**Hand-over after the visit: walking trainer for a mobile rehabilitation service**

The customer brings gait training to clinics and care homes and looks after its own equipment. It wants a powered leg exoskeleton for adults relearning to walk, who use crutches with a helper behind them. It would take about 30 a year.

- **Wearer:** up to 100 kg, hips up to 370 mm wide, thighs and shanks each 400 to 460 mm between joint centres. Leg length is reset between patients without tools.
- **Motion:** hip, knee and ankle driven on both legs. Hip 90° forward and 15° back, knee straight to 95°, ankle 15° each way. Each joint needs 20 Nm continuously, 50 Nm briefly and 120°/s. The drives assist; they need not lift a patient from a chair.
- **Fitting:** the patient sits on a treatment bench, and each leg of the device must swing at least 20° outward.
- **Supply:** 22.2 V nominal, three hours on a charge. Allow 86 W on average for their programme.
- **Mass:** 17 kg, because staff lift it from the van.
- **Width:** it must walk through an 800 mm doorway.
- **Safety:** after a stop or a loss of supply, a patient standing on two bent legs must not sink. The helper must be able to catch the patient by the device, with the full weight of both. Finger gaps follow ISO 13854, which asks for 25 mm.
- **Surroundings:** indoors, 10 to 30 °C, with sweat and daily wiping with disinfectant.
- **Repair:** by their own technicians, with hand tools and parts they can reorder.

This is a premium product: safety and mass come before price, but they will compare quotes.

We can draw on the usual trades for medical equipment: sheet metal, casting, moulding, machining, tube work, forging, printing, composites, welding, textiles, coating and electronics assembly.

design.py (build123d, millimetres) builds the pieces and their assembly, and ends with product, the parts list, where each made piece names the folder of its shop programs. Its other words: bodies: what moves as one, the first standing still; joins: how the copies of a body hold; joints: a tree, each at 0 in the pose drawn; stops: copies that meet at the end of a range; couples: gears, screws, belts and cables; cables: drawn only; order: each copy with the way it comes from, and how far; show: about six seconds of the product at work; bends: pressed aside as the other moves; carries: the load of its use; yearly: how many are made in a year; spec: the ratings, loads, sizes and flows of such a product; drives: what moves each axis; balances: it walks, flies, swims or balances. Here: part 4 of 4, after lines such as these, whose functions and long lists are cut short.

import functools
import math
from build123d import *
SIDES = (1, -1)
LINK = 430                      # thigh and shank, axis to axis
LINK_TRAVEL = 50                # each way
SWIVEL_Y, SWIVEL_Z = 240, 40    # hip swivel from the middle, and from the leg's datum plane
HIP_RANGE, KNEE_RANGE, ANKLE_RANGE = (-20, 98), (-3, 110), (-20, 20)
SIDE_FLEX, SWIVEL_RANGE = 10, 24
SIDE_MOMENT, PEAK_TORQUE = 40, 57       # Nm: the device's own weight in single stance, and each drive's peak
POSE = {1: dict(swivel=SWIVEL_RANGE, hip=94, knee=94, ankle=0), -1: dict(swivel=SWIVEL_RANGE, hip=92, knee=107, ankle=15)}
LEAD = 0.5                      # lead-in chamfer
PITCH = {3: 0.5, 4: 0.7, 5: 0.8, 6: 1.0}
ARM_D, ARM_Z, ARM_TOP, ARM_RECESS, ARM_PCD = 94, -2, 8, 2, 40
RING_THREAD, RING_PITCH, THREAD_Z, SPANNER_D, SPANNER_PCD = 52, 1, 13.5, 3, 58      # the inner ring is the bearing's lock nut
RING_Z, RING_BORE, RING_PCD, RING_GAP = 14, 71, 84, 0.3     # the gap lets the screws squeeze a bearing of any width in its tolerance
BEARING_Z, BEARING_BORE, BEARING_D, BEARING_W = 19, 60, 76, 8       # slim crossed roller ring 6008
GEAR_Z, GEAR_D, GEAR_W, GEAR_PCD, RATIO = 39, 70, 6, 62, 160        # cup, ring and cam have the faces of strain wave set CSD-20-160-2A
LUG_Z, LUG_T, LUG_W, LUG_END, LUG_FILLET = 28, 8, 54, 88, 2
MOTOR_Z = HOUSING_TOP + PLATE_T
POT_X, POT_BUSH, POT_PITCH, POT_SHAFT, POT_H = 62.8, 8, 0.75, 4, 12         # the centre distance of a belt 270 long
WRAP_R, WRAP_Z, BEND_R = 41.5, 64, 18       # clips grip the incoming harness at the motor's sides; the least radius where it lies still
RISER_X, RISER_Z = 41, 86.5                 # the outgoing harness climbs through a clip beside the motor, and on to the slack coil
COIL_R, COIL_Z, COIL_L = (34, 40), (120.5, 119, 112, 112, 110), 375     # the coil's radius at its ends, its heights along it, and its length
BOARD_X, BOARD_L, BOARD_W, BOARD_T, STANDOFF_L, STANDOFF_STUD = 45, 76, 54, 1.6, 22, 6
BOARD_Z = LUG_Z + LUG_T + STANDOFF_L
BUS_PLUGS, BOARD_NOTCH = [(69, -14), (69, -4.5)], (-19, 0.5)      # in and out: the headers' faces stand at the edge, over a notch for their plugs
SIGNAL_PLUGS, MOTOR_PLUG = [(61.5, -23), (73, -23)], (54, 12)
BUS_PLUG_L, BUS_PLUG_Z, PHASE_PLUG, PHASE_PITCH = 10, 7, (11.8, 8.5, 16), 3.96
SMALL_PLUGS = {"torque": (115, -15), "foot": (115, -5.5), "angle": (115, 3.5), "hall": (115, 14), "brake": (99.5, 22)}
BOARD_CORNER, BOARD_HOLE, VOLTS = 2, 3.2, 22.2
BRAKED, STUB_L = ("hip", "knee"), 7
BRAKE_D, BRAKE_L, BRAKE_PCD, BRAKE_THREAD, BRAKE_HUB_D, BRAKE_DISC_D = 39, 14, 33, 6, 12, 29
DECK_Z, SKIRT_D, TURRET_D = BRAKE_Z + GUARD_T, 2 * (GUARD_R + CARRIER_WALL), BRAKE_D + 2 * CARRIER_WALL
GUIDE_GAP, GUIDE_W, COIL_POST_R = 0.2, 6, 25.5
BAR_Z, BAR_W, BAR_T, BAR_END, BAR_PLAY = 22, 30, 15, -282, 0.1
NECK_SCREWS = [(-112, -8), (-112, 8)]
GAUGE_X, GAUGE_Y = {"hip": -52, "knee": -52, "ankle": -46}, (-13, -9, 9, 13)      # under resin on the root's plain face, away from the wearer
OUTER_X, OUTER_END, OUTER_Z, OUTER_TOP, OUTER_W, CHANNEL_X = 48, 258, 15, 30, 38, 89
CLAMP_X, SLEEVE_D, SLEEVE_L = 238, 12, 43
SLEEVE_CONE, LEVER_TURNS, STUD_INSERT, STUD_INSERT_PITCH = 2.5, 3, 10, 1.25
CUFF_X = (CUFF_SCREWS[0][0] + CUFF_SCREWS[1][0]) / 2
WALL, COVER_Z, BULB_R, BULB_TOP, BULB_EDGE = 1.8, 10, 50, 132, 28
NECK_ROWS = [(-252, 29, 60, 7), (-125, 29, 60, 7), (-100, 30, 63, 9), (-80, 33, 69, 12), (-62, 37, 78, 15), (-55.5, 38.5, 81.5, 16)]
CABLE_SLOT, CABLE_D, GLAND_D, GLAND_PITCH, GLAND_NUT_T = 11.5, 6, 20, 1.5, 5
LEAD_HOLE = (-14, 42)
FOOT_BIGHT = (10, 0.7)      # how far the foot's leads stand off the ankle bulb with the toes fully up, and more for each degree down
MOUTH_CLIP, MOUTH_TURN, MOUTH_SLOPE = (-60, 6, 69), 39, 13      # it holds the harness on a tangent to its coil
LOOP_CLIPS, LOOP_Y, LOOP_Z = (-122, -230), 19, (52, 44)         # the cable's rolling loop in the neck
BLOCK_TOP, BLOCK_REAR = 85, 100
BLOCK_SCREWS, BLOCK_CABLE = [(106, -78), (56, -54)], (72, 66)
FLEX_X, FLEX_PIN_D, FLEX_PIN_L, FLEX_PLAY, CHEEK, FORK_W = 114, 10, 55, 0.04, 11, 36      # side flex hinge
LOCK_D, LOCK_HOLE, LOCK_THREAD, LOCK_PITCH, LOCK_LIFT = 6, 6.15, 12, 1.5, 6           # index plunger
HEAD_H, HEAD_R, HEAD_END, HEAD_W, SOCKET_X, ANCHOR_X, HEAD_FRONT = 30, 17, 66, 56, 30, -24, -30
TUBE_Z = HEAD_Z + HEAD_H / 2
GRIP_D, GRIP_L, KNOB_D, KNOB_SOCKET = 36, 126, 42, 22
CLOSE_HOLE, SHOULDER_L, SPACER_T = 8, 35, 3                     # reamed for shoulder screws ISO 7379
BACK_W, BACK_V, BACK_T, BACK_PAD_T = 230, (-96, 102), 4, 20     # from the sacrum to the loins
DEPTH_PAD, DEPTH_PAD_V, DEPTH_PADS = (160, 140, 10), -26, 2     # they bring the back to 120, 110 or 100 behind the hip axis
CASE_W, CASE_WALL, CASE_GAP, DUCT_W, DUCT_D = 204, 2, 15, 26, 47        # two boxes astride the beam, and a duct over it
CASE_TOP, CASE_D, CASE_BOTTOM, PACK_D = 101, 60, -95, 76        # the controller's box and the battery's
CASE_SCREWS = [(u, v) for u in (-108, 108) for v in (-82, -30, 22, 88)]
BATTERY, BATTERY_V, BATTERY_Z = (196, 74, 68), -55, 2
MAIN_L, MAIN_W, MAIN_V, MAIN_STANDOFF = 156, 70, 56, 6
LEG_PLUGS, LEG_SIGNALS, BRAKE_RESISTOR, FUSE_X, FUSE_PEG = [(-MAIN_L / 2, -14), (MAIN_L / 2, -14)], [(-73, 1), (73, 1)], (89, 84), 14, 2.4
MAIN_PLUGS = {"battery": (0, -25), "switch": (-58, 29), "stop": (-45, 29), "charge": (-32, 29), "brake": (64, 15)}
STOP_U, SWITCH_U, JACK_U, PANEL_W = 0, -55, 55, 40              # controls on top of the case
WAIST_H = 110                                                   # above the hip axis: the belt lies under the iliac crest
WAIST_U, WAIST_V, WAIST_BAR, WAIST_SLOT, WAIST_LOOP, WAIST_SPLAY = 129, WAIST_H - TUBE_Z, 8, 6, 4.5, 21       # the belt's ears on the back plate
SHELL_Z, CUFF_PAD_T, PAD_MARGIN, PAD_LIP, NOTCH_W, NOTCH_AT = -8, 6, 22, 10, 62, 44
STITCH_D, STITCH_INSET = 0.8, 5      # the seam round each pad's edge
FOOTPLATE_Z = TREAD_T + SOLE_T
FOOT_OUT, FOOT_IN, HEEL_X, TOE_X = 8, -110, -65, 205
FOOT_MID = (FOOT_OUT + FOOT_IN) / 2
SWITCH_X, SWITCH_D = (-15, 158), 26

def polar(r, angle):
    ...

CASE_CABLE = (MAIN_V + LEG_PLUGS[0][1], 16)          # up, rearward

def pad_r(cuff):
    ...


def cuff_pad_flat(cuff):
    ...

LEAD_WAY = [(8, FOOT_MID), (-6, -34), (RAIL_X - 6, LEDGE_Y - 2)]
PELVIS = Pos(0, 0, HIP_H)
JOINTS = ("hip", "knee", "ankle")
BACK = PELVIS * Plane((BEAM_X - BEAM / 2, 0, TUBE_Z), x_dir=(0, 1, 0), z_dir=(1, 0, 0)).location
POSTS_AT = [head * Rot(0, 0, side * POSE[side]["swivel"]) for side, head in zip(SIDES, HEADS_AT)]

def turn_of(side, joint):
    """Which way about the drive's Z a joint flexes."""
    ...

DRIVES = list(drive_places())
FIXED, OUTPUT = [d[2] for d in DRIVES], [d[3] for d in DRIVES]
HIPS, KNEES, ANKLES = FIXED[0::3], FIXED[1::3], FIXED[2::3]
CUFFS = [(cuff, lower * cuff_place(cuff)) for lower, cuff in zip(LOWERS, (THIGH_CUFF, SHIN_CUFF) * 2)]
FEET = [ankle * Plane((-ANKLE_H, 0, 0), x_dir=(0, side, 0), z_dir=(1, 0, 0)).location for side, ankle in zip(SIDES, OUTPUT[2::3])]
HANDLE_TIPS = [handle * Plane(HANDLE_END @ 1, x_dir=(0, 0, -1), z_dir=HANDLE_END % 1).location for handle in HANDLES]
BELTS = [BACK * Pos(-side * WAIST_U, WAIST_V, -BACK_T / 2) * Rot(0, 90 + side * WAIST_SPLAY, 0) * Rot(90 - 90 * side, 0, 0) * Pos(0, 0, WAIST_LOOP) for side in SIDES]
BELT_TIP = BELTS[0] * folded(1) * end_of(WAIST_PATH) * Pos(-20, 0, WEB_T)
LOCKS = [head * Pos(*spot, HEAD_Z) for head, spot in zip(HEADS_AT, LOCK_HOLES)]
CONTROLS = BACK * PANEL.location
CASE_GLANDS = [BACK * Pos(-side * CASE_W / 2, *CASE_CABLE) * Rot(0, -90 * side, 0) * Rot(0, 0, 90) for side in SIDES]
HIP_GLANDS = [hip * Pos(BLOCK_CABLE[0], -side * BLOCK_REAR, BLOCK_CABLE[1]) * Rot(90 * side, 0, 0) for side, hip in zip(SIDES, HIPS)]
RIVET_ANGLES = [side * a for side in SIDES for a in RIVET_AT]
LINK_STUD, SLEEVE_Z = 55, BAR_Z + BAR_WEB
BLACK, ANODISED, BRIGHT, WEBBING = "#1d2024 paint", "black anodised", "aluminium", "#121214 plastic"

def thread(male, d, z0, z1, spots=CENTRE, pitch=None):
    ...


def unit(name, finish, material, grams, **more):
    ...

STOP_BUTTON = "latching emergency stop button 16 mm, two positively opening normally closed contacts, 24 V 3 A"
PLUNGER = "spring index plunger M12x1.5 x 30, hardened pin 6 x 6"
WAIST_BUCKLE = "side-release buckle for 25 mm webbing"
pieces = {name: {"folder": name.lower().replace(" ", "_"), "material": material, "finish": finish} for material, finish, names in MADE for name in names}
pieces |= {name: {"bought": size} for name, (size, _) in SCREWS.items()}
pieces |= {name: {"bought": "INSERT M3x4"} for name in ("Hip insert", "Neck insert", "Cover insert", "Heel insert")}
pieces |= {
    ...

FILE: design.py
    "Sensor belt": unit("timing belt 270-2GT, 4 wide", "black rubber", "rubber", 1),
    "Strain gauge": unit("foil strain gauge 350 ohm, resin coated", "#b5772f plastic", "polyimide", 0.1),
    "Foot switch": unit("force sensing resistor pad, 26 mm", "black plastic", "PET", 1),
    "Standoff": unit("hexagon spacer M3x22, male-female", "aluminium", "aluminium", 1, threads=thread(True, 3, 0, -STANDOFF_STUD) + thread(False, 3, STANDOFF_L, STANDOFF_L - 5.2)),
    "Main standoff": unit("hexagon spacer M3x6, male-female", "brass", "brass", 1, threads=thread(True, 3, 0, -BACK_T) + thread(False, 3, MAIN_STANDOFF, MAIN_STANDOFF - 5.2)),
    "Bus connector": unit("Mega-Fit 2-way right-angle header with latching plug, 23 A, crimped on 14 AWG", "black plastic", "PA6", 4.5),
    "Motor connector": unit("JST VH 3-way header with latching plug, 10 A", "white plastic", "PA6", 2),
    "Link lever": unit("quick-release cam lever M6x55", "aluminium", "aluminium", 36, threads=thread(True, 6, 20 - LINK_STUD, -LINK_STUD)),
    "Swivel lock": unit(PLUNGER, "blackened steel", "steel", 22, threads=thread(True, LOCK_THREAD, HEAD_H, 0, pitch=LOCK_PITCH)),
    "Swivel lock pin": unit(PLUNGER, "black plastic", "hardened shaft steel", 14),
    "Stud insert": unit("steel threaded insert M6 in M10x1.25, 7 long", "steel", "steel", 2.5,
                        threads=thread(True, STUD_INSERT, OUTER_Z, BAR_Z, pitch=STUD_INSERT_PITCH) + thread(False, 6, BAR_Z, OUTER_Z)),

    "Anchor plate": unit("steel anchor plate for 25 mm webbing", "blackened steel", "steel", 13),
    "Cam buckle": unit("aluminium cam buckle for 50 mm webbing, 2.5 kN", ANODISED, "aluminium", 40),
    "Beam bolt": unit("shoulder screw ISO 7379, 8 x 35, M6", "blackened steel", "steel", 21, threads=thread(True, 6, -SHOULDER_L, -SHOULDER_L - 11)),
    "Beam spacer": unit("spacer 8.4 x 16 x 3", "aluminium", "aluminium", 1.2),
    "Beam nut": unit("flanged lock nut DIN 6926, M6", "zinc steel", "steel", 3.5, threads=thread(False, 6, 0, 8)),
    "Pivot washer": unit("washer DIN 9021, 5.3 x 15 x 1.2", "stainless steel", "stainless steel 304", 1.4),
    "Brake resistor": unit("power resistor 6.8 ohm 100 W, TO-247", "black plastic", "PA6", 4),
    "Cable gland": unit("cable gland M20x1.5 with a split insert, for a 6 mm cable with its plugs on", "black plastic", "PA6", 10, threads=thread(True, GLAND_D, 0, -8, pitch=GLAND_PITCH)),
    "Gland nut": unit("gland lock nut M20x1.5", "black plastic", "PA6", 1.6, threads=thread(False, GLAND_D, 0, GLAND_NUT_T, pitch=GLAND_PITCH)),
    "Flex pin": unit("hardened dowel pin ISO 8734, 10 x 55", "steel", "hardened shaft steel", 34),
    "Flex bush": unit("flanged PTFE-lined steel plain bush 10 x 12 x 9", "steel", "steel", 3),
    "Stop pin": unit("hardened dowel pin ISO 8734, 6 x 16", "steel", "hardened shaft steel", 3.5),
    "Swivel pin": unit("hardened dowel pin ISO 8734, 6 x 16", "steel", "hardened shaft steel", 3.5),
    "Swivel bush": unit("flanged polymer plain bush 22 x 25 x 30", "dark grey plastic", "PA6-GF30", 5),
    "Grip": unit("foam handle grip with finger spur, 22 x 36 x 126", "black rubber", "foam", 22),
    "Battery": unit("lithium-ion battery pack 6S4P 22.2 V 18 Ah 60 A with fuse, protection board, thermistor and XT60 lead", "blue plastic", "lithium cells", 1750),
    "Stop button": unit(STOP_BUTTON, "#c0281e plastic", "PA6", 22, threads=thread(True, 16, 0, -12, pitch=1)),
    "Stop button nut": unit("panel nut M16x1", "black plastic", "PA6", 1, threads=thread(False, 16, 0, 4, pitch=1)),
    "Thigh buckle": unit("magnetic slide buckle for 38 mm webbing", "black plastic", "PA6", 22),
    "Shin buckle": unit("magnetic slide buckle for 25 mm webbing", "black plastic", "PA6", 16),
    "Thigh keeper": unit("elastic keeper for 38 mm webbing", WEBBING, "fabric", 0.8), "Shin keeper": unit("elastic keeper for 25 mm webbing", WEBBING, "fabric", 0.5),
    "Waist buckle": unit(WAIST_BUCKLE + ", socket", "black plastic", "acetal (POM)", 9),
    "Waist buckle tongue": unit(WAIST_BUCKLE + ", tongue", "black plastic", "acetal (POM)", 8),
    "Toe strap": unit("ratchet binding 20 x 260", "black plastic", "PA6", 20), "Toe ratchet": unit("ratchet binding 20 x 260", "aluminium", "aluminium", 24),
    "Instep strap": unit("ratchet binding 20 x 300", "black plastic", "PA6", 22), "Instep ratchet": unit("ratchet binding 20 x 300", "aluminium", "aluminium", 24),
    "Power switch": {"bought": "SWITCH rocker"}, "Charge socket": {"bought": "JACK 5.5x2.1"}, "Socket nut": {"bought": "ISO4035 M8x1"},
    "Pivot nut": {"bought": "ISO7040 M5"}, "Head nut": {"bought": "DIN1587 M5"}, "O-ring": {"bought": "ORING 51.5x1.5"},
    "Rivet": {"bought": "RIVET 4x3.6"}, "Thigh rivet": {"bought": "RIVET 4x4.6"},
    "Ring dowel": {"bought": "ISO2338 3x16"}, "Lug dowel": {"bought": "ISO2338 4x14"}, "Bar dowel": {"bought": "ISO2338 4x24"},
}
for name in ("Rivet", "Thigh rivet", "Inner pivot screw", "Outer pivot screw", "Hip cover screw", "Ankle screw"):
    pieces[name]["finish"] = "stainless steel"
pieces["Output flange"]["threads"] = thread(True, RING_THREAD, THREAD_Z, BEARING_Z - LEAD, pitch=RING_PITCH)
pieces["Inner ring"]["threads"] = thread(False, RING_THREAD, BEARING_Z, RING_Z, pitch=RING_PITCH)


def point(frame, *local):
    return tuple((frame * Pos(*local)).position)


def way(frame, *local):
    return tuple((frame * Pos(*local)).position - frame.position)


def of(index, *kinds):
    """The copies that the index-th drive, link or leg has of each kind: "Name", or ("Name", how many)."""
    kinds = [(kind, 1) if isinstance(kind, str) else kind for kind in kinds]
    return [f"{name}-{index * count + k + 1}" for name, count in kinds for k in range(count)]


def put(names, frame=None, *local, travel=40, **more):
    return {"put": names, **({"from": way(frame, *local), "travel": travel} if frame else {}), **more}


def group(name, steps):
    return {"group": name, "steps": steps}


OUT, IN = (0, 0, 1), (0, 0, -1)
bodies, joins, joints, stops, couples, drives, cables, bends, order = {"lumbar frame": []}, [], [], [], [], [], [], [], []


def join(names, to, how):
    joins.extend([name, to, how] for name in names)


def hinge(name, on, moves, frame, origin, axis, **more):
    joints.append({"name": name, "type": "hinge", "on": on, "moves": moves, "at": point(frame, *origin), "axis": way(frame, *axis), **more})


def add_stops(joint, ends, between):
    stops.extend({"joint": joint, "at": end, "between": between} for end in ends)


def add_guard(i, name, carrier):
    """Lists what goes over one motor, and returns the steps that put it on: a brake in its carrier, or at the ankle a plain guard."""
    (_, joint, f, _), leg = DRIVES[i], i // len(JOINTS)
    if joint not in BRAKED:
        bodies[carrier] += of(leg, "Rotor guard")
        return [put(of(leg, "Rotor guard"), f, *OUT, travel=60)]
    my = functools.partial(of, leg * len(BRAKED) + BRAKED.index(joint))
    bodies[carrier] += my("Brake carrier", "Joint brake", "Cable guide", ("Brake screw", 3))
    bodies[f"{name} rotor"] += my("Brake disc")
    join(my("Brake disc"), *of(i, "Motor rotor"), "glue")       # retaining compound takes the play out of its hub's flat
    join(my("Cable guide"), *my("Brake carrier"), "glue")
    return [group(f"{name} brake", [put(my("Brake carrier")), put(my("Joint brake", "Brake disc"), f, *IN, travel=60), put(my(("Brake screw", 3)), f, *OUT),
                                    put(my("Cable guide"), f, *OUT, travel=60)]),
            put([f"@{name} brake"], f, *OUT, travel=60)]


def add_drive(i, name, carrier, driven, arm, mount):
    """Lists one drive, and returns the steps that build it onto its mount."""
    side, joint, f, _ = DRIVES[i]
    my, turn = functools.partial(of, i), (0, 0, turn_of(side, joint))
    bodies.setdefault(carrier, []).extend(my(
        "Joint housing", "Circular spline", "Bearing outer ring", "Clamp ring", "Ring dowel", "Stop pin", "Motor plate", "O-ring", "Motor stator", "Potentiometer", "Sensor belt",
        "Sensor bracket", "Sensor nut", ("Sensor screw", 2), ("Guard screw", 2),
        "Drive board", "Motor connector", "Cap disc", ("Bus connector", 2), ("Lug dowel", 2), ("Standoff", 4), ("Gear screw", 12), ("Ring screw", 6), ("Motor screw", 3),
        ("Plate screw", 4), ("Lug screw", 4), ("Board screw", 4)))
    bodies.setdefault(driven, []).extend([arm] + my("Output flange", "Flexspline", "Bearing inner ring", "Cup washer", "Inner ring", "Joint pulley",
                                                    ("Cup screw", 9), ("Arm screw", 6), ("Strain gauge", 4)))
    bodies[f"{name} rotor"] = my("Motor rotor", "Cam hub", "Wave generator", "Hub set screw", ("Cam screw", 4))
    bodies[f"{name} sensor"] = my("Potentiometer shaft", "Sensor pulley")
    ends = [end - POSE[side][joint] for end in dict(zip(JOINTS, (HIP_RANGE, KNEE_RANGE, ANKLE_RANGE)))[joint]]
    hinge(name, carrier, driven, f, (0, 0, BEARING_Z + BEARING_W / 2), turn, range=ends)
    hinge(f"{name} rotor", carrier, f"{name} rotor", f, (0, 0, MOTOR_Z + 15), turn)
    hinge(f"{name} sensor", carrier, f"{name} sensor", f, (POT_X, 0, LUG_Z + LUG_T), turn)
    add_stops(name, ends, [arm, *my("Stop pin")])
    couples.append({"follows": f"{name} rotor", "drive": name, "ratio": -RATIO, "between": my("Wave generator", "Flexspline"), "unit": True})
    couples.append({"follows": f"{name} sensor", "drive": name, "between": my("Sensor pulley", "Joint pulley"), "belt": my("Sensor belt")[0]})
    # 0.22 Nm x 160 = 35 Nm before losses and 25 after them; the current limit keeps to the gear's repeated peak
    # The controller turns back 3 degrees short of each stop, and slows so that it could never meet one above 30 degrees a second
    drives.append({"joint": name, "by": my("Motor stator", "Motor rotor"), "rated": 25, "peak": PEAK_TORQUE, "speed": 140, "brake": joint in BRAKED})
    join(my("Stop pin"), *my("Clamp ring"), "press")
    join(my("Ring dowel", ("Lug dowel", 2)), *my("Joint housing"), "press")
    join(my("Joint pulley"), *my("Output flange"), "glue")      # retaining compound takes the play out of its flat
    join(my("Sensor pulley"), *my("Potentiometer shaft"), "press")      # a light push fit, driven by the flat and shut in by the lid
    join(my("Cam hub"), *my("Motor rotor"), "glue")     # retaining compound, besides the set screw
    join(my("Motor connector", ("Bus connector", 2)), *my("Drive board"), "solder")
    join(my(("Strain gauge", 4)), arm, "glue")
    return [
        put(my("Joint housing")), put(my("Circular spline"), f, *IN), put(my("Ring dowel", ("Gear screw", 12)), f, *IN),
        group(f"{name} output", [put(my("Output flange")), put(my("Flexspline"), f, *OUT), put(my("Cup washer"), f, *OUT), put(my(("Cup screw", 9)), f, *OUT),
                                 put(my("Bearing inner ring", "Bearing outer ring"), f, *IN), put(my("Inner ring"), f, *IN), put(my("Joint pulley"), f, *IN)]),
        put([f"@{name} output"], f, *IN), put(my("Clamp ring"), f, *IN), put(my("Stop pin", ("Ring screw", 6)), f, *IN),
        group(f"{name} motor", [put(my("Motor stator", "Motor rotor")), put(my("Motor plate"), f, *IN), put(my(("Motor screw", 3)), f, *IN), put(my("O-ring"), f, *IN),
                                group(f"{name} cam", [put(my("Wave generator")), put(my("Cam hub"), f, *OUT), put(my(("Cam screw", 4)), f, *OUT)]),
                                put([f"@{name} cam"], f, *IN), put(my("Hub set screw"), f, 1, 0, 0)]),
        put([f"@{name} motor"], f, *OUT), put(my(("Plate screw", 4), ("Lug dowel", 2)), f, *OUT),
        *add_guard(i, name, carrier), put(my(("Guard screw", 2)), f, *OUT, travel=60), put(mount, f, *IN), put(my(("Lug screw", 4)), f, *OUT, travel=80),
        group(f"{name} sensor", [put(my("Potentiometer", "Potentiometer shaft")), put(my("Sensor bracket"), f, *IN), put(my("Sensor nut"), f, *IN)]),
        put([f"@{name} sensor"], f, *OUT, travel=100), put(my(("Sensor screw", 2)), f, *OUT, travel=80),
        put(my("Sensor pulley"), f, *IN), put(my("Sensor belt"), in_place="threaded"), put(my(("Standoff", 4)), f, *OUT, travel=70),
        group(f"{name} board", [put(my("Drive board")), put(my("Motor connector", ("Bus connector", 2)), f, *OUT)]),
        put([f"@{name} board"], f, *OUT, travel=50), put(my(("Board screw", 4)), f, *OUT, travel=50)]


def gauge_steps(i, arm):
    return [put([arm]), put(of(i, ("Strain gauge", 4)), OUTPUT[i], *OUT)]


def add_upper(k, i, body, arm):
    """The output arm with inner bar and neck; returns the steps that put them on drive i."""
    my, f, leg = functools.partial(of, k), OUTPUT[i], k // 2
    neck, bumper = f"{('Thigh', 'Shank')[k % 2]} neck {('left', 'right')[leg]}-1", of(leg, ("Knee bumper", k % 2))
    bodies[body] += [neck, *bumper, *my("Inner bar", "Joint pad", ("Bar dowel", 2), ("Bar screw", 4), ("Neck insert", 2), ("Neck screw", 2))]
    join(bumper, neck, "glue")
    join(my(("Bar dowel", 2)), arm, "press")
    join(my(("Neck insert", 2)), neck, "press")       # knurled inserts, here and elsewhere, are melted in
    join(my("Joint pad"), arm, "glue")      # hook-and-loop tape, as under the cuff, ankle and back pads
    return [group(body, [*gauge_steps(i, arm), put(my(("Bar dowel", 2)), f, *OUT), put(my("Inner bar"), f, *OUT), put(my(("Bar screw", 4)), f, *OUT),
                         group(f"{body} neck", [put([neck]), put(my(("Neck insert", 2)), f, *IN, travel=50), *[put([name], f, *OUT, travel=90) for name in bumper]]),
                         {"put": [f"@{body} neck"], "path": [way(f, 0, 0, 0.5), way(f, -230, 0, 0)]}, put(my(("Neck screw", 2)), f, *IN, travel=50)]),
            put([f"@{body}"], f, *IN, travel=90), put(of(i, ("Arm screw", 6)), f, *IN), put(my("Joint pad"), f, *IN)]


def add_lower(k, i, body, upper, cover):
    """The sliding half of a link with its cover and cuff; returns the steps that close it round drive i, once its leads are plugged in."""
    my, f, leg, kind = functools.partial(of, k), FIXED[i], k // 2, ("Thigh", "Shin")[k % 2]
    (cuff, place), lever = CUFFS[k], f"{body} lever"
    count = len(cuff["straps"])
    shell, lining, *blocks = of(leg, f"{kind} shell", f"{kind} pad", (f"{kind} saddle", 2))
    fronts, rears, buckles = (of(leg, (f"{kind} {part}", count)) for part in ("front strap", "rear strap", "buckle"))
    loops, studs, filler = of(leg, (f"{kind} keeper", 2 * count)), of(leg, (("Thigh rivet", "Rivet")[k % 2], 4 * count)), of(leg, ("Shin filler", k % 2))
    bodies[body] += [cover, shell, lining, *blocks, *fronts, *rears, *buckles, *loops, *studs, *filler,
                     *my("Outer bar", "Stud insert", "Gaiter", "Link lid", ("Cover insert", 4), ("Lid screw", 4), ("Lid bar screw", 2), ("Cuff screw", 2))]
    bodies[lever] = my("Link lever", "Clamp sleeve")
    joints.append({"name": f"{body} length", "type": "slide", "on": upper, "moves": body, "at": point(f, CLAMP_X - 30, 0, BAR_Z + 4), "axis": way(f, -1, 0, 0),
                   "range": [-LINK_TRAVEL, LINK_TRAVEL], "after": {lever: 360 * LEVER_TURNS}, "holds_by": my("Clamp sleeve", "Inner bar"), "lifted": True})     # set with the foot off the floor
    joints.append({"name": lever, "type": "screw", "on": body, "moves": lever, "at": point(f, CLAMP_X, 0, OUTER_Z + 3), "axis": way(f, *OUT), "pitch": PITCH[6],
                   "range": [0, 360 * (BAR_Z - OUTER_Z + 2) / PITCH[6]], "comes_out": True})
    add_stops(f"{body} length", (-LINK_TRAVEL, LINK_TRAVEL), my("Link lever", "Inner bar"))
    add_stops(lever, [0], my("Clamp sleeve", "Inner bar"))
    join(my("Clamp sleeve"), *my("Link lever"), "glue")     # to the lever's thrust washer, so that it lifts with it
    join(my(("Cover insert", 4)), cover, "press")
    join(my("Gaiter") + of(i, "Cap disc"), cover, "glue")
    join([lining], shell, "glue")
    join(filler, lining, "glue")
    bands = []
    for n, (front, rear, buckle) in enumerate(zip(fronts, rears, buckles)):
        join([front, rear], buckle, "tie")      # wound round the bars of its ladder locks
        join([loops[2 * n]], front, "sew")
        join([loops[2 * n + 1]], rear, "sew")
        bands += [group(f"{body} band {n + 1}", [put([buckle]), put([front, rear], in_place="threaded"), put(loops[2 * n:][:2], in_place="threaded")]),
                  put([f"@{body} band {n + 1}"], place, *OUT, travel=160)]
    return [put(my("Stud insert"), f, *IN),
            group(f"{body} cover", [put([cover]), put(my(("Cover insert", 4)), f, *IN), put(of(i, "Cap disc"), f, *OUT)]),
            put([f"@{body} cover"], f, *OUT, travel=120), put(my("Gaiter"), in_place="threaded"),       # the harness passes up the open window, and then the cloth is tucked in
            put(my("Link lid"), f, *IN), put(my(("Lid screw", 4), ("Lid bar screw", 2)), f, *IN), put(blocks, f, *IN),
            group(f"{body} cuff", [put([shell]), *bands, *[put(studs[n::4], place, *polar(1, a), 0) for n, a in enumerate(RIVET_ANGLES)], put([lining], place, *OUT, travel=190)]),
            put([f"@{body} cuff"], f, *IN), put(my(("Cuff screw", 2)), f, *IN), *[put([name], place, *OUT, travel=190) for name in filler]]


def add_hip(leg, word):
    """Swivel, side flex and the hip block; returns the steps that close it round the hip drive."""
    side, my, f, post = SIDES[leg], functools.partial(of, leg), HIPS[leg], POSTS_AT[leg]
    cover, lid, head = (f"Hip {part} {word}-1" for part in ("cover", "lid", "head"))
    gland, nut = of(2 + leg, "Cable gland", "Gland nut")
    lock, swivel, flex = f"{word} swivel lock", f"{word} hip swivel", f"{word} hip side flex"
    bodies[lock] = my("Swivel lock pin")
    bodies[f"{word} hip post"] = my("Swivel post", "Flex pin", "Swivel pin", "Swivel cap", "Swivel screw")
    bodies[f"{word} hip block"] = [cover, lid, gland, nut, *my("Hip bracket", "Hip buffer", ("Flex bush", 2), ("Hip insert", 2), ("Hip lid screw", 2), ("Hip cover screw", 2))]
    joints.append({"name": lock, "type": "slide", "on": "lumbar frame", "moves": lock, "at": point(LOCKS[leg], 0, 0, LOCK_LIFT), "axis": OUT, "range": [0, LOCK_LIFT]})
    add_stops(lock, (0, LOCK_LIFT), my("Swivel lock pin", "Swivel lock"))
    hinge(swivel, "lumbar frame", f"{word} hip post", post, (0, 0, TUBE_Z), (0, 0, side), range=[-SWIVEL_RANGE, 0], after={lock: LOCK_LIFT},
          holds_by=my("Swivel lock pin", "Swivel post"))
    add_stops(swivel, (-SWIVEL_RANGE, 0), [*my("Swivel pin"), head])
    hinge(flex, f"{word} hip post", f"{word} hip block", f, (FLEX_X, 0, SWIVEL_Z), (0, 1, 0), range=[-SIDE_FLEX, SIDE_FLEX], holds_by=my("Hip buffer", "Swivel post"))
    bends.append(my("Hip buffer", "Swivel post"))
    add_stops(flex, (-SIDE_FLEX, SIDE_FLEX), my("Swivel post", "Hip bracket"))
    join(my(("Flex bush", 2)), *my("Hip bracket"), "press")
    join(my("Hip buffer"), *my("Hip bracket"), "glue")
    join(my("Swivel pin", "Flex pin"), *my("Swivel post"), "press")
    join(my(("Hip insert", 2)), lid, "press")
    join(of(3 * leg, "Cap disc"), cover, "glue")
    order.append(group(f"{word} rocker", [put(my("Hip bracket")),
                                          *[{"put": [bush], "path": [way(f, 0, -12 * hand, 0), way(f, 0, 0, 30)]} for hand, bush in zip(SIDES, my(("Flex bush", 2)))],
                                          put(my("Hip buffer"), f, *OUT), put(my("Swivel post"), f, *OUT), put(my("Flex pin"), f, 0, 1, 0, travel=60),
                                          put(my("Swivel pin"), f, 1, 0, 0, travel=50)]))
    return [put([lid], f, *IN, travel=80), put(my(("Hip lid screw", 2)), f, *IN), put(my(("Hip insert", 2)), f, *OUT),
            group(f"{word} hip cover", [put([cover]), put(of(3 * leg, "Cap disc"), f, *OUT), put([gland], HIP_GLANDS[leg], *OUT),
                                        {"put": [nut], "path": [way(HIP_GLANDS[leg], 0, 0, -8), way(f, 0, 0, -80)]}]),
            put([f"@{word} hip cover"], f, *OUT, travel=120), put(my(("Hip cover screw", 2)), f, *OUT, travel=60)]


def add_foot(leg, word, arm):
    side, my, f, i = SIDES[leg], functools.partial(of, leg), FEET[leg], 3 * leg + 2
    bracket, footplate, heel = (f"{part} {word}-1" for part in ("Foot bracket", "Footplate", "Heel support"))
    bodies[f"{word} foot"] += [bracket, footplate, heel, *my(
        "Ankle pad", "Insole", "Sole", "Tread", "Toe strap", "Toe ratchet", "Instep strap", "Instep ratchet", ("Heel insert", 2), ("Foot switch", 2), ("Footplate screw", 5),
        ("Heel screw", 2), ("Ankle screw", 2), ("Inner pivot screw", 2), ("Pivot nut", 2), ("Pivot washer", 2), ("Outer pivot screw", 2))]
    join(my(("Heel insert", 2)), heel, "press")
    join(my("Sole", ("Foot switch", 2)), footplate, "glue")
    join(my("Insole"), footplate, "glue")       # self-adhesive, and peeled off to reach the screws
    join(my("Ankle pad"), arm, "glue")
    join(my("Tread"), *my("Sole"), "glue")
    return [group(f"{word} ankle arm", gauge_steps(i, arm)), put([f"@{word} ankle arm"], OUTPUT[i], *IN), put(of(i, ("Arm screw", 6)), OUTPUT[i], *IN),
            put(my("Ankle pad"), OUTPUT[i], *IN),
            group(f"{word} sandal", [
                put([heel]), put(my(("Heel insert", 2)), f, *IN), put([footplate], f, *OUT, travel=80), put([bracket], f, 0, side, 0),
                put(my(("Heel screw", 2), ("Footplate screw", 5)), f, *OUT, travel=80), put(my(("Foot switch", 2)), f, *IN), put(my("Sole"), f, *IN),
                put(my("Tread"), f, *IN), put(my("Insole"), f, 1, 0, 0, travel=280), put(my("Toe strap", "Toe ratchet"), f, *OUT, travel=80),
                put(my("Instep strap", "Instep ratchet"), f, *OUT, travel=120), put(my(("Inner pivot screw", 2)), f, 0, -side, 0),
                put(my(("Pivot washer", 2)), f, 0, side, 0), put(my(("Outer pivot screw", 2), ("Pivot nut", 2)), f, 0, side, 0)]),
            {"put": [f"@{word} sandal"], "path": [way(f, 0, 0, -45), way(f, 150, 0, -80)]}, put(my(("Ankle screw", 2)), f, 0, side, 0)]


def add_leg(leg, word):
    """A leg is closed from the foot up: each module brings its bus cable, which is plugged into the board above before that cover goes on."""
    hip, knee, ankle = 3 * leg, 3 * leg + 1, 3 * leg + 2
    hip_arm, knee_arm, ankle_arm = of(leg, "Hip arm", "Knee arm", "Ankle arm")
    hip_closing, modules, below = add_hip(leg, word), [], []
    steps = add_drive(hip, f"{word} hip", f"{word} hip block", f"{word} upper thigh", hip_arm, [f"@{word} rocker"])
    order.extend([group(f"{word} hip module", steps + add_upper(2 * leg, hip, f"{word} upper thigh", hip_arm)),
                  put([f"@{word} hip module"], PELVIS, *IN), {"put": of(leg, "Swivel cap"), "path": [(0, 0, 1), (0, -40 * SIDES[leg], 0)]},
                  put(of(leg, "Swivel screw"), PELVIS, *OUT)])
    for k, i, link, joint, driven, arm, cover in ((2 * leg, knee, "thigh", "knee", "upper shank", knee_arm, f"Thigh cover {word}-1"),
                                                  (2 * leg + 1, ankle, "shank", "ankle", "foot", ankle_arm, f"Shank cover {word}-1")):
        bodies[f"{word} {link}"] = []
        closing = add_lower(k, i, f"{word} {link}", f"{word} upper {link}", cover)
        steps = add_drive(i, f"{word} {joint}", f"{word} {link}", f"{word} {driven}", arm, of(k, "Outer bar"))
        beyond = add_upper(k + 1, i, f"{word} {driven}", arm) if joint == "knee" else add_foot(leg, word, arm)
        modules.append((k, FIXED[i], f"{word} {joint} module", steps + beyond, closing))
    for k, f, name, steps, closing in reversed(modules):
        below = [group(name, steps + below + closing), put([f"@{name}"], f, -1, 0, 0, travel=130),
                 put(of(k, "Clamp sleeve"), f, *OUT, travel=60), put(of(k, "Link lever"), f, *OUT, travel=60)]
    order.extend(below + hip_closing)


def add_frame():
    order.append(put(["Cross beam-1"]))
    for leg, word in enumerate(("left", "right")):
        my, head, tip = functools.partial(of, leg), f"Hip head {word}-1", HANDLE_TIPS[leg]
        join(my("Swivel bush"), head, "press")
        join(my("Side bar", "Handle"), head, "glue")        # bonded as well as bolted, so that they have no play
        join(my("Grip"), *my("Handle"), "press")
        join(my("Handle knob"), *my("Handle"), "glue")
        order.extend([group(f"{word} side", [put([head]), put(my("Swivel bush"), PELVIS, *IN), put(my("Side bar", "Handle"), PELVIS, 1, 0, 0),
                                             put(my(("Head bolt", 2)), PELVIS, 0, SIDES[leg], 0, travel=70), put(my(("Head nut", 2)), PELVIS, 0, -SIDES[leg], 0),
                                             put(my("Swivel lock", "Swivel lock pin"), PELVIS, *OUT), put(my("Grip"), tip, *OUT, travel=160), put(my("Handle knob"), tip, *OUT)]),
                      put([f"@{word} side"], PELVIS, 0, -SIDES[leg], 0, travel=90)])
    plugs = of(len(DRIVES), ("Bus connector", 2))
    join(plugs, "Main board-1", "solder")
    join(["Back pad-1", "Battery pad-1"], "Back plate-1", "glue")
    depth_pads = of(0, ("Depth pad", DEPTH_PADS))
    for name, behind in zip(depth_pads, ["Back pad-1", *depth_pads]):
        join([name], behind, "glue")        # hook-and-loop tape
    join(["Power switch-1"], "Rear case-1", "snap")
    order.extend([put(["Back plate-1"], BACK, *IN), put(of(0, ("Beam bolt", 4)), BACK, *IN, travel=50), put(of(0, ("Beam spacer", 4), "Brake resistor"), BACK, *OUT),
                  put(of(0, ("Beam nut", 4), ("Main standoff", 4), "Resistor screw"), BACK, *OUT),
                  group("controller", [put(["Main board-1"]), put(plugs, BACK, *OUT)]), put(["@controller"], BACK, *OUT), put(of(len(DRIVES), ("Board screw", 4)), BACK, *OUT),
                  group("case", [put(["Rear case-1"]), put(["Stop button-1", "Power switch-1", "Charge socket-1"], CONTROLS, *OUT),
                                 {"put": ["Stop button nut-1", "Socket nut-1"], "path": [way(CONTROLS, 0, 0, -30), way(BACK, 0, 0, -60)]},
                                 *[step for leg, place in enumerate(CASE_GLANDS) for step in (
                                     put(of(leg, "Cable gland"), place, *OUT), {"put": of(leg, "Gland nut"), "path": [way(place, 0, 0, -8), way(BACK, 0, 0, -60)]})],
                                 put(["Battery-1"], BACK, *IN, travel=72)]),
                  put(["Battery pad-1"], BACK, *OUT), put(["@case"], BACK, *OUT), put(of(0, ("Case screw", len(CASE_SCREWS))), BACK, *OUT, travel=70),
                  *[put([name], BACK, *IN) for name in ("Back pad-1", *depth_pads)]])


def add_belt():
    """The padded girdle takes the hips' reaction into the pelvis, 520 N an end with both at their peak; the narrow strap is a second restraint."""
    join(["Waist belt-1", "Buckle belt-1"], "Back plate-1", "tie")      # each end goes round its bar, and is box-stitched to itself
    join(["Buckle belt-1"], "Cam buckle-1", "tie")
    join(["Belt tip-1"], "Waist belt-1", "sew")
    order.extend([put(["Cam buckle-1"], PELVIS, *OUT), put(["Waist belt-1", "Buckle belt-1"], in_place="threaded"), put(["Belt tip-1"], BELT_TIP, *OUT)])
    for leg, belt in enumerate(("Waist belt-1", "Buckle belt-1")):
        join(of(leg, "Girdle pad"), belt, "glue")       # hook-and-loop tape
        order.append(put(of(leg, "Girdle pad"), BELTS[leg], *OUT, travel=20))
    for leg, buckle in enumerate(("Waist buckle-1", "Waist buckle tongue-1")):
        strap, anchor = of(leg, "Waist strap", "Anchor plate")
        join([strap], anchor, "tie")
        join([strap], buckle, "tie")
        order.extend([group(f"waist strap {leg + 1}", [put([anchor]), put([buckle], PELVIS, *IN), put([strap], in_place="threaded")]),
                      put([f"@waist strap {leg + 1}"], PELVIS, *OUT), put(of(leg, "Anchor screw"), PELVIS, *OUT)])
    bends.append(["Waist belt-1", "Link lever-1"])


add_frame()
add_leg(0, "left")
add_leg(1, "right")
add_belt()

# Supply and signals
#   Cells, 22.2 V, 18 Ah, 60 A, fused in the pack: battery pair to the main board's inlet, where every branch has its own fuse. The charge socket takes 25.2 V at 2 A, through a diode and a 2.5 A fuse.
#   Leg rails, 22.2 V, 13.5 A rated and 30 A for a second: a 20 A fuse, which guards the 23 A plugs, and a 40 A relay each.
#     A resistor charges the rail before its relay closes, and a divider shows a welded contact.
#   Logic rail, 22.2 V, 0.5 A, with a 1 A fuse, behind the power switch: the supplies of all boards, which stay alive through a stop.
#   Stop button, two channels, each enough alone: one contact feeds the relay coils and stays in the case; the other feeds the enable line to the gate drivers of all six drives.
#     The controller reads both, asks for a press at each start, and pulses the enable line low to find a short onto it. If they disagree it opens the relays.
#   Brakes, at hips and knees: springs shut them, and they hold the joint at rest. Each coil, 0.63 A to lift and 0.2 A to stay open, has two wires to a socket of its own
#     on its joint's drive board, and there a 1 A fuse from the leg rail and a low-side switch. That conducts only while enable line and controller both say so:
#     either channel of the stop button, a dead controller, a broken wire or a lost supply shuts the brake. Ordinary faults hold the pose under power.
#   Damper, at the ankles: a drive that loses its enable line, its controller or all supply loads its windings through a limiter of 5 A, so that the foot settles gently.
#     At hips and knees a link in the brake's plug keeps the damper off, as both together would overload the gear. There are no fans.
#   Braking energy: diodes from both leg rails, behind the relays, to a chopper that needs no other supply; from 27 V it puts 107 W into the resistor on the back plate.
#   Leg harness, main board to hip board to knee board to ankle board: two fine-stranded 2 mm2 cores, 2.2 across, one to each contact of a power plug,
#     and a screened lead with logic, CAN pair and enable to a signal plug, all loose in a braided sleeve. The ankle's second signal plug holds the terminator.
#     At hip and knee it winds and unwinds as a slack coil, on a radius of 28 to 42: over 12 times its thickest core.
#   12 V, 0.6 A and 3.3 V, 0.3 A: made on every board. 5 V, 0.1 A: made on each drive board for Hall sensors and gauge bridge.
#   Each motor, 4.5 A rated and 10 A peak: three phase wires from its drive board's bridge, and a lead for its Hall sensors and the thermistor on its stator.
#     By that and a second thermistor on the board, the controller folds the current back before a cover gets too warm to touch.
#   Each potentiometer, gauge bridge and foot switch: a flat lead to a keyed socket on its joint's drive board.
BOARD_TOP = BOARD_Z + BOARD_T
PLUG_X, PLUG_Z = BUS_PLUGS[0][0] - BUS_PLUG_L, BOARD_TOP + BUS_PLUG_Z
SOCKET_TOP, LEAD_D, SIGNAL_D, BRAKE_WIRE_D = BOARD_TOP + 4, 1.2, 2.2, 1
UP, DOWN = (1, 0, 0), (-1, 0, 0)


def route(body, frame, side, *stations):
    """Stations (x, y, z, heading) of a cable, given for the left leg."""
    return [[body, point(frame, x, side * y, z), way(frame, *Vector(u, side * v, w).normalized())] for x, y, z, (u, v, w) in stations]


def cable(d, *routes, finish="black rubber"):
    cables.append({"d": d, "finish": finish, "through": [station for stations in routes for station in stations]})


def backward(stations):
    return [(x, y, z, (-u, -v, -w)) for x, y, z, (u, v, w) in stations[::-1]]


def mirrored(hand, stations):
    return [(x, hand * y, z, (u, hand * v, w)) for x, y, z, (u, v, w) in stations]


def circling(r, angle, z, outward=0.0, rise=0.0):
    return (*polar(r, angle), z, (*polar(1, angle + 90 - math.degrees(outward)), rise))


# From the case's gland to the hip block's the harness hangs free for 235, and bends on 45 or more through swivel and side flex
HIP_BIGHT = [(19, 190, 44, (-1, 0.8, 0.7)), (-53, 206, 47, (-1, 0, -0.65))]      # up, outward, rearward
INLET = [(42, BUS_PLUGS[0][1] - 7, PLUG_Z, (1, 0.9, 0)), (PLUG_X, BUS_PLUGS[0][1], PLUG_Z, UP)]
WRAP = [*(circling(WRAP_R, a, WRAP_Z) for a in (90, 135, 180, 225, 270, 295)), *INLET]     # the incoming harness goes round the motor to its plug
RISER = [(RISER_X, 0, PLUG_Z + BEND_R, OUT), (RISER_X, 0, RISER_Z + GUIDE_W / 2, OUT)]
RAMP = [(38.5, 1.5, 99.3, (-0.46, 0.29, 0.84)), (32, 5.7, 106, (-0.77, 0.48, 0.41)), (7, 21.2, 119, (-0.8, 0.5, 0.34)),      # under the coil, and up between it and the brake
        (-12, 26, COIL_Z[0], (-1, -0.17, 0)), (-28, 17, COIL_Z[0], (-0.64, -0.77, 0))]
COIL_END = 20       # from here on the coil turns with the neck, and runs down between brake carrier and cover to the slot
COIL_TAIL = [circling(COIL_R[1], COIL_END, COIL_Z[-1], rise=-0.15), circling(41.5, 55, 103, rise=-0.4), circling(42, 92, 90, rise=-0.5),
             circling(42.5, 90 + MOUTH_TURN, 79, rise=-0.28), (*MOUTH_CLIP, (*polar(1, 180 + MOUTH_TURN), -math.tan(math.radians(MOUTH_SLOPE))))]


def slack_coil(flexion):
    """Past the brake to the guide's post, and on for a turn and a half or more: the coil keeps its length, and draws in as the joint flexes."""
    (first, last), count = COIL_R, 12
    sweep = 540 + COIL_END + flexion
    swell = (COIL_L / math.radians(sweep) - (first + last) / 2) * math.pi / 2
    stations = [*RAMP, circling(first, 180, COIL_Z[0])]
    for share in (k / count for k in range(1, count)):
        r, (level, part) = first + (last - first) * share + swell * math.sin(math.pi * share), divmod(share * (len(COIL_Z) - 1), 1)
        drop = COIL_Z[int(level) + 1] - COIL_Z[int(level)]
        stations.append(circling(r, 180 + share * sweep, COIL_Z[int(level)] + part * drop, (last - first + swell * math.pi * math.cos(math.pi * share)) / COIL_L))
    return stations


def socket_way(side, use, nudge=0.0):
    """The last stations of a lead that runs along the board to its socket."""
    x, y = SMALL_PLUGS[use]
    return [(x - 4.5, side * y + nudge, SOCKET_TOP + 4.5, (1, 0, 0)), (x, side * y + nudge, SOCKET_TOP, IN)]


def wire_drive(i, carrier, driven):
    side, joint, fixed, output = DRIVES[i]
    here, there = functools.partial(route, carrier, fixed, side), functools.partial(route, driven, output, side)
    board = functools.partial(route, carrier, fixed, 1)      # the boards are alike in both legs
    (x, y), top = MOTOR_PLUG, BOARD_TOP + PHASE_PLUG[2]
    for k, colour in zip((-1, 0, 1), ("red", "black", "white")):
        pin_y = y + k * PHASE_PITCH
        cable(1.8, board((x - 12, 9 + 2.5 * k, MOTOR_Z + 8, OUT), (x - 12, pin_y, top, OUT), (x - 6, pin_y, top + 6, UP), (x, pin_y, top, IN)), finish=f"{colour} plastic")
    cable(LEAD_D, board((38, 13, MOTOR_Z + 7, (0, 1, 0)), (46, 22, 67, (1, 0.4, 0.2)), (64, 26.5, 68, UP), *socket_way(1, "hall")), finish="grey plastic")
    cable(LEAD_D, here((POT_X, -9, 46, (0, -1, 0)), (72, -24, 48, (0.6, -1, 0.3)), (80, -30, 58, (0.5, 0, 1)), (88, -25, 67, (1, 1, 0.2)), (100, -10, 67, (1, 1.4, 0)),
                       *socket_way(side, "angle")), finish="grey plastic")
    gauge_x, floor = GAUGE_X[joint], ARM_TOP + 0.7
    for x in (gauge_x - 2, gauge_x + 2):        # the bridge is closed under the gauges' resin
        cable(0.5, there(*[(x, y, floor, (0, 1, 0)) for y in GAUGE_Y]), finish="black plastic")
    if joint == "ankle":
        cable(LEAD_D, there((gauge_x - 2, GAUGE_Y[0], floor + 0.4, (0, -1, 1)), (gauge_x - 3, -21, 12, (0.2, -1, 0.4))), here(*foot_way(0, side), *socket_way(side, "torque")))
        return
    for lane, pin, colour in ((-0.5, -1.5, "black"), (0.5, -0.5, "red")):       # black to the switch on pin 1, red to the fuse on pin 2
        cable(BRAKE_WIRE_D, board((BRAKE_D / 2, lane, DECK_Z + 3, UP), (29, 8 + lane, DECK_Z + 2, (1, 1.2, 0)), (36 - lane, 16 + lane, DECK_Z - 4, (0.2, 0.4, -1)),
                                  (38 - lane, 21 + lane, 80, (0.5, 0.3, -1)), (50, 24 + lane, 73, (1, 0.2, -0.2)), (80, 24 + lane, 71, (1, -0.1, -0.1)), *socket_way(1, "brake", pin)),
              finish=f"{colour} plastic")
    turn = turn_of(side, joint)     # from the neck's clip to the board, this lead lies in the harness's sleeve
    cable(LEAD_D, route(driven, output, turn, (gauge_x - 2, GAUGE_Y[2], floor, OUT), (-56, 7, 44, (-0.3, 0, 1)), (-69, -1, 61, OUT), *backward(COIL_TAIL)),
          board(*backward(RISER + mirrored(turn, slack_coil(POSE[side][joint]))), (50, 2.5, 75, UP), (84, 2, 73, (1, 0, -0.2)), *socket_way(1, "torque")), finish="grey plastic")

def foot_way(lane, side):
    """A short bight against the back of the ankle bulb, with slack for the whole range, then through the hole to the board."""
    x, z = LEAD_HOLE[0], LEAD_HOLE[1] + lane
    bight = FOOT_BIGHT[0] + FOOT_BIGHT[1] * (ANKLE_RANGE[1] - POSE[side]["ankle"])
    return [(x - 24, -BULB_R - bight, z - 4, (1, 0, 0.3)), (x - 2, 1 - BULB_R, z, (1, 1, 0)), (4, -WRAP_R, z, UP), (34, -37, z + 6, (1, 0.3, 0.6)),
            (52, -31, 66 + lane, (1, 0.3, 0.8)), (80, -28, 71 + lane, (1, 0.3, 0)), (96, -18, 70.5 + lane, (1, 0.6, 0))]


def neck_way(turn):
    """From the clip at its mouth once round the neck. The loop's upper end rolls half as far as the link is drawn out."""
    (high, low), near, far = LOOP_Z, CLAMP_X - LINK + 20, LOOP_CLIPS[1] - 4
    return [(-75, turn, 64.5, (-1, 0, -0.35)), (NECK_SCREWS[0][0] - 4, LOOP_Y, high, DOWN),
            (far, LOOP_Y, high, DOWN), (far - LOOP_Y, 0, high, (0, -1, 0)), (far, -LOOP_Y, high, UP),
            (near, -LOOP_Y, high - 2, UP), (near + LOOP_Y, 0, low + 2, (0, 1, -0.1)), (near, LOOP_Y, low, DOWN), (NECK_ROWS[0][0], LOOP_Y, low, DOWN)]


def signal_tail(socket, *start):
    x, y = socket
    return [*start, (x - 7, y, SOCKET_TOP + 11, UP), (x, y, SOCKET_TOP + 4, IN), (x, y, SOCKET_TOP, IN)]


def harness(branch, body, frame, *routes):
    """To a drive's board. The signal lead comes from its own socket by branch, and leaves the sleeve again behind the power plug."""
    stations = [station for stations in routes for station in stations]
    cable(CABLE_D, stations)
    cable(SIGNAL_D, branch, stations[2:-2], route(body, frame, 1, *signal_tail(SIGNAL_PLUGS[0], (*INLET[0][:3], (1, 0.2, 0.6)))), finish="grey plastic")


def wire_leg(leg, word):
    side, (u, v), (gland_x, gland_z) = SIDES[leg], LEG_PLUGS[1], BLOCK_CABLE
    carriers, driven = ([f"{word} {body}" for body in names] for names in (("hip block", "thigh", "shank"), ("upper thigh", "upper shank", "foot")))
    across, (up, rear), outward, board = BACK * Rot(0, 0, 90), CASE_CABLE, (0, 1, 0), MAIN_STANDOFF + BOARD_T       # X up, Y to the left
    inside = ([(gland_x, -80, gland_z, outward), (gland_x - 20, -60, gland_z, (-1, 0.1, 0)), (34, -39, gland_z, (0.05, 1, 0)), *INLET] if side > 0 else
              [(gland_x, WRAP_R + 23, gland_z, (0, -1, 0)), (gland_x - 23, WRAP_R, WRAP_Z, DOWN), *WRAP])
    at_u, at_v = LEG_SIGNALS[1]
    case, gland_way = functools.partial(route, "lumbar frame", across, side), (up, CASE_W / 2 - 2, rear, outward)
    branch = case((MAIN_V + at_v, at_u, board + 4, OUT), (MAIN_V + at_v - 4, at_u + 7, board + 11, (-1, 1.2, 0)), (up, CASE_W / 2 - 8, rear, outward))
    harness(branch, carriers[0], HIPS[leg], case((up, u + BUS_PLUG_L, board + BUS_PLUG_Z + 1, outward), gland_way, (up, CASE_W / 2 + 24, rear, outward), *HIP_BIGHT),
            route(carriers[0], HIPS[leg], 1, (gland_x, -side * (BLOCK_REAR + 24), gland_z, (0, side, 0)), *inside))
    for n in range(3):
        wire_drive(3 * leg + n, carriers[n], driven[n])
    for n, joint in enumerate(JOINTS[:2]):
        i, turn = 3 * leg + n, turn_of(side, joint)
        branch = route(carriers[n], FIXED[i], 1, *backward(signal_tail(SIGNAL_PLUGS[1], (*RISER[0][:3], (0.2, -0.6, -1)), (50, -16, 79, (1, -0.8, 0)))))
        harness(branch, carriers[n + 1], FIXED[i + 1],
                route(carriers[n], FIXED[i], 1, (PLUG_X, BUS_PLUGS[1][1], PLUG_Z, (-1, 0.15, 0)), *RISER, *mirrored(turn, slack_coil(POSE[side][joint]))),
                route(driven[n], OUTPUT[i], 1, *mirrored(turn, COIL_TAIL), *neck_way(turn)),
                route(carriers[n + 1], FIXED[i + 1], 1, (124, LOOP_Y, LOOP_Z[1], DOWN), (83, 30.5, 48, (-1, 0.1, 0.2)), (48, 34, 57, (-1, 0.2, 0.25)), *WRAP))
    fork, bend, (out_x, out_y) = LEAD_WAY
    for x, lane, heading in zip(SWITCH_X, (-1.6, 1.6), (1, -1)):
        z = FOOTPLATE_Z - 5 + lane
        cable(LEAD_D, route(driven[2], FEET[leg], side, (x + heading * SWITCH_D / 2, FOOT_MID, FOOTPLATE_Z - 0.7, (heading, 0, 0)), (fork[0] - 3 * heading, FOOT_MID, z, (heading, max(heading, 0), 0)),
                            (*bend, z, (-1, 1.1, 0)), (out_x, out_y + 5, z, (0, 1, 0)), (out_x, FOOT_OUT - 3, z, (0, 1, 0)), (out_x + lane, FOOT_OUT + 6, 24, (-0.2, 0.2, 1))),
              route(carriers[2], ANKLES[leg], side, *foot_way(lane, side), *socket_way(side, "foot", lane)))


def wire_case():
    here, board = functools.partial(route, "lumbar frame", BACK, 1), MAIN_STANDOFF + BOARD_T
    for pole, colour in ((-1, "black plastic"), (1, "red plastic")):
        u, v = MAIN_PLUGS["battery"]
        cable(3.5, here((u + 4 * pole, BATTERY_V + BATTERY[1] / 2, 37, (0, 1, 0)), (u + 4 * pole, CASE_GAP + 2, 37, (0, 1, 0)),
                        (u + 3.6 * pole, MAIN_V + v, board + 14, IN)), finish=colour)
        for use, at_u, depth, pair in (("switch", SWITCH_U, 17, 0), ("stop", STOP_U, 28, -1), ("stop", STOP_U, 28, 1), ("charge", JACK_U, 13, 0)):
            (u, v), w = MAIN_PLUGS[use], PANEL_W - 3 * pair
            cable(1.6, here((at_u + 2 * pole, CASE_TOP - depth, w, (0, -1, 0)), (at_u + 2 * pole, CASE_TOP - depth - 8 + 2 * pair, w - 7, IN),
                            (u + 1.25 * pole + 2.5 * pair, MAIN_V + v, board + 6, (0, 0.5, -1))), finish=colour)
        (u, v), (at_u, at_v) = MAIN_PLUGS["brake"], BRAKE_RESISTOR
        cable(1.6, here((at_u + 5 * pole, at_v - 15, 2.5, (0, -1, 0)), (at_u + 3 * pole, at_v - 21, 12, OUT), (u + 10, MAIN_V + v + 2 * pole, 26, (-1, 0.5, 0)),
                        (u + 1.25 * pole, MAIN_V + v, board + 6, IN)), finish=colour)


def stitch_pads():
    """The thread that sews the facing to each cuff pad."""
    for body, (cuff, place) in zip(("left thigh", "left shank", "right thigh", "right shank"), CUFFS):
        seam, stations = cuff_pad_flat(cuff).face().outer_wire().offset_2d(-STITCH_INSET), []
        for share in (k / 60 for k in range(61)):
            angle, heading = math.degrees((seam @ share).X / (pad_r(cuff) + CUFF_PAD_T / 2)), seam % share
            stations.append((*polar(pad_r(cuff) + CUFF_PAD_T + STITCH_D / 2, angle), (seam @ share).Y, (*polar(heading.X, angle + 90), heading.Y)))
        cable(STITCH_D, route(body, place, 1, *stations), finish="#3a3e45 plastic")


wire_case()
wire_leg(0, "left")
wire_leg(1, "right")
stitch_pads()


def posture(seconds, left, right):
    move = {f"{word} {joint}": angle - POSE[side][joint] for side, word, angles in ((1, "left", left), (-1, "right", right)) for joint, angle in zip(JOINTS, angles)}
    return {"move": move, "seconds": seconds}


def both(seconds, joint, value):
    return {"move": {f"{word} {joint}": value for word in ("left", "right")}, "seconds": seconds}


UPRIGHT, SWING, STRIKE, STANCE, PUSH_OFF = (0, 0, 0), (30, 60, 8), (24, 4, 0), (4, 8, 4), (-16, 10, -12)
LOADS = [       # the sideways moment; wearer and device on the handles and down a leg; the drives' peak at cuffs, belt and the ball of the foot
    *({"on": f"{kind} shell-1", "newtons": round(1000 * SIDE_MOMENT / (LINK - CUFF_X)), "way": way(place, 1, 0, 0)} for kind, (_, place) in zip(("Thigh", "Shin"), CUFFS)),
    *({"on": f"Handle-{k}", "newtons": 1150 / 2, "way": OUT, "at": point(tip, 0, 0, -KNOB_SOCKET - GRIP_L / 2)} for k, tip in enumerate(HANDLE_TIPS, 1)),
    *({"joint": f"left {link} length", "newtons": 1150} for link in ("thigh", "shank")),
    *({"on": f"{kind} shell-1", "newtons": 350, "way": way(place, 0, 1, 0)} for kind, (_, place) in zip(("Thigh", "Shin"), CUFFS)),
    {"on": "Back plate-1", "newtons": round(2000 * PEAK_TORQUE / WAIST_H), "way": way(BACK, *OUT), "at": point(BACK, 0, WAIST_V, -BACK_T)},
    {"on": "Footplate left-1", "newtons": 380, "way": way(FEET[0], *OUT), "at": point(FEET[0], 150, FOOT_MID, FOOTPLATE_Z)},
]

product = {
    "name": "Six-joint gait rehabilitation exoskeleton",
    "yearly": 30,
    "pieces": pieces, "bodies": bodies, "joins": joins, "joints": joints, "stops": stops, "couples": couples, "drives": drives, "cables": cables, "order": order,
    "bends": bends,
    "balances": True,
    "show": [both(0.2, "swivel lock", LOCK_LIFT), both(0.6, "hip swivel", -SWIVEL_RANGE), both(0.2, "swivel lock", 0),
             posture(2.4, UPRIGHT, UPRIGHT), posture(1, SWING, STANCE), posture(1, STRIKE, PUSH_OFF),
             posture(1, STANCE, SWING), posture(1, PUSH_OFF, STRIKE), posture(1, SWING, STANCE), posture(1, UPRIGHT, UPRIGHT)],
    "carries": [{"on": ["Insole-1", "Insole-2"], "newtons": 1000}],     # a wearer of 100 kg
    "spec": {"grams": 17000, "volts": VOLTS, "watts": 86, "run_hours": 3, "loads": LOADS},
}
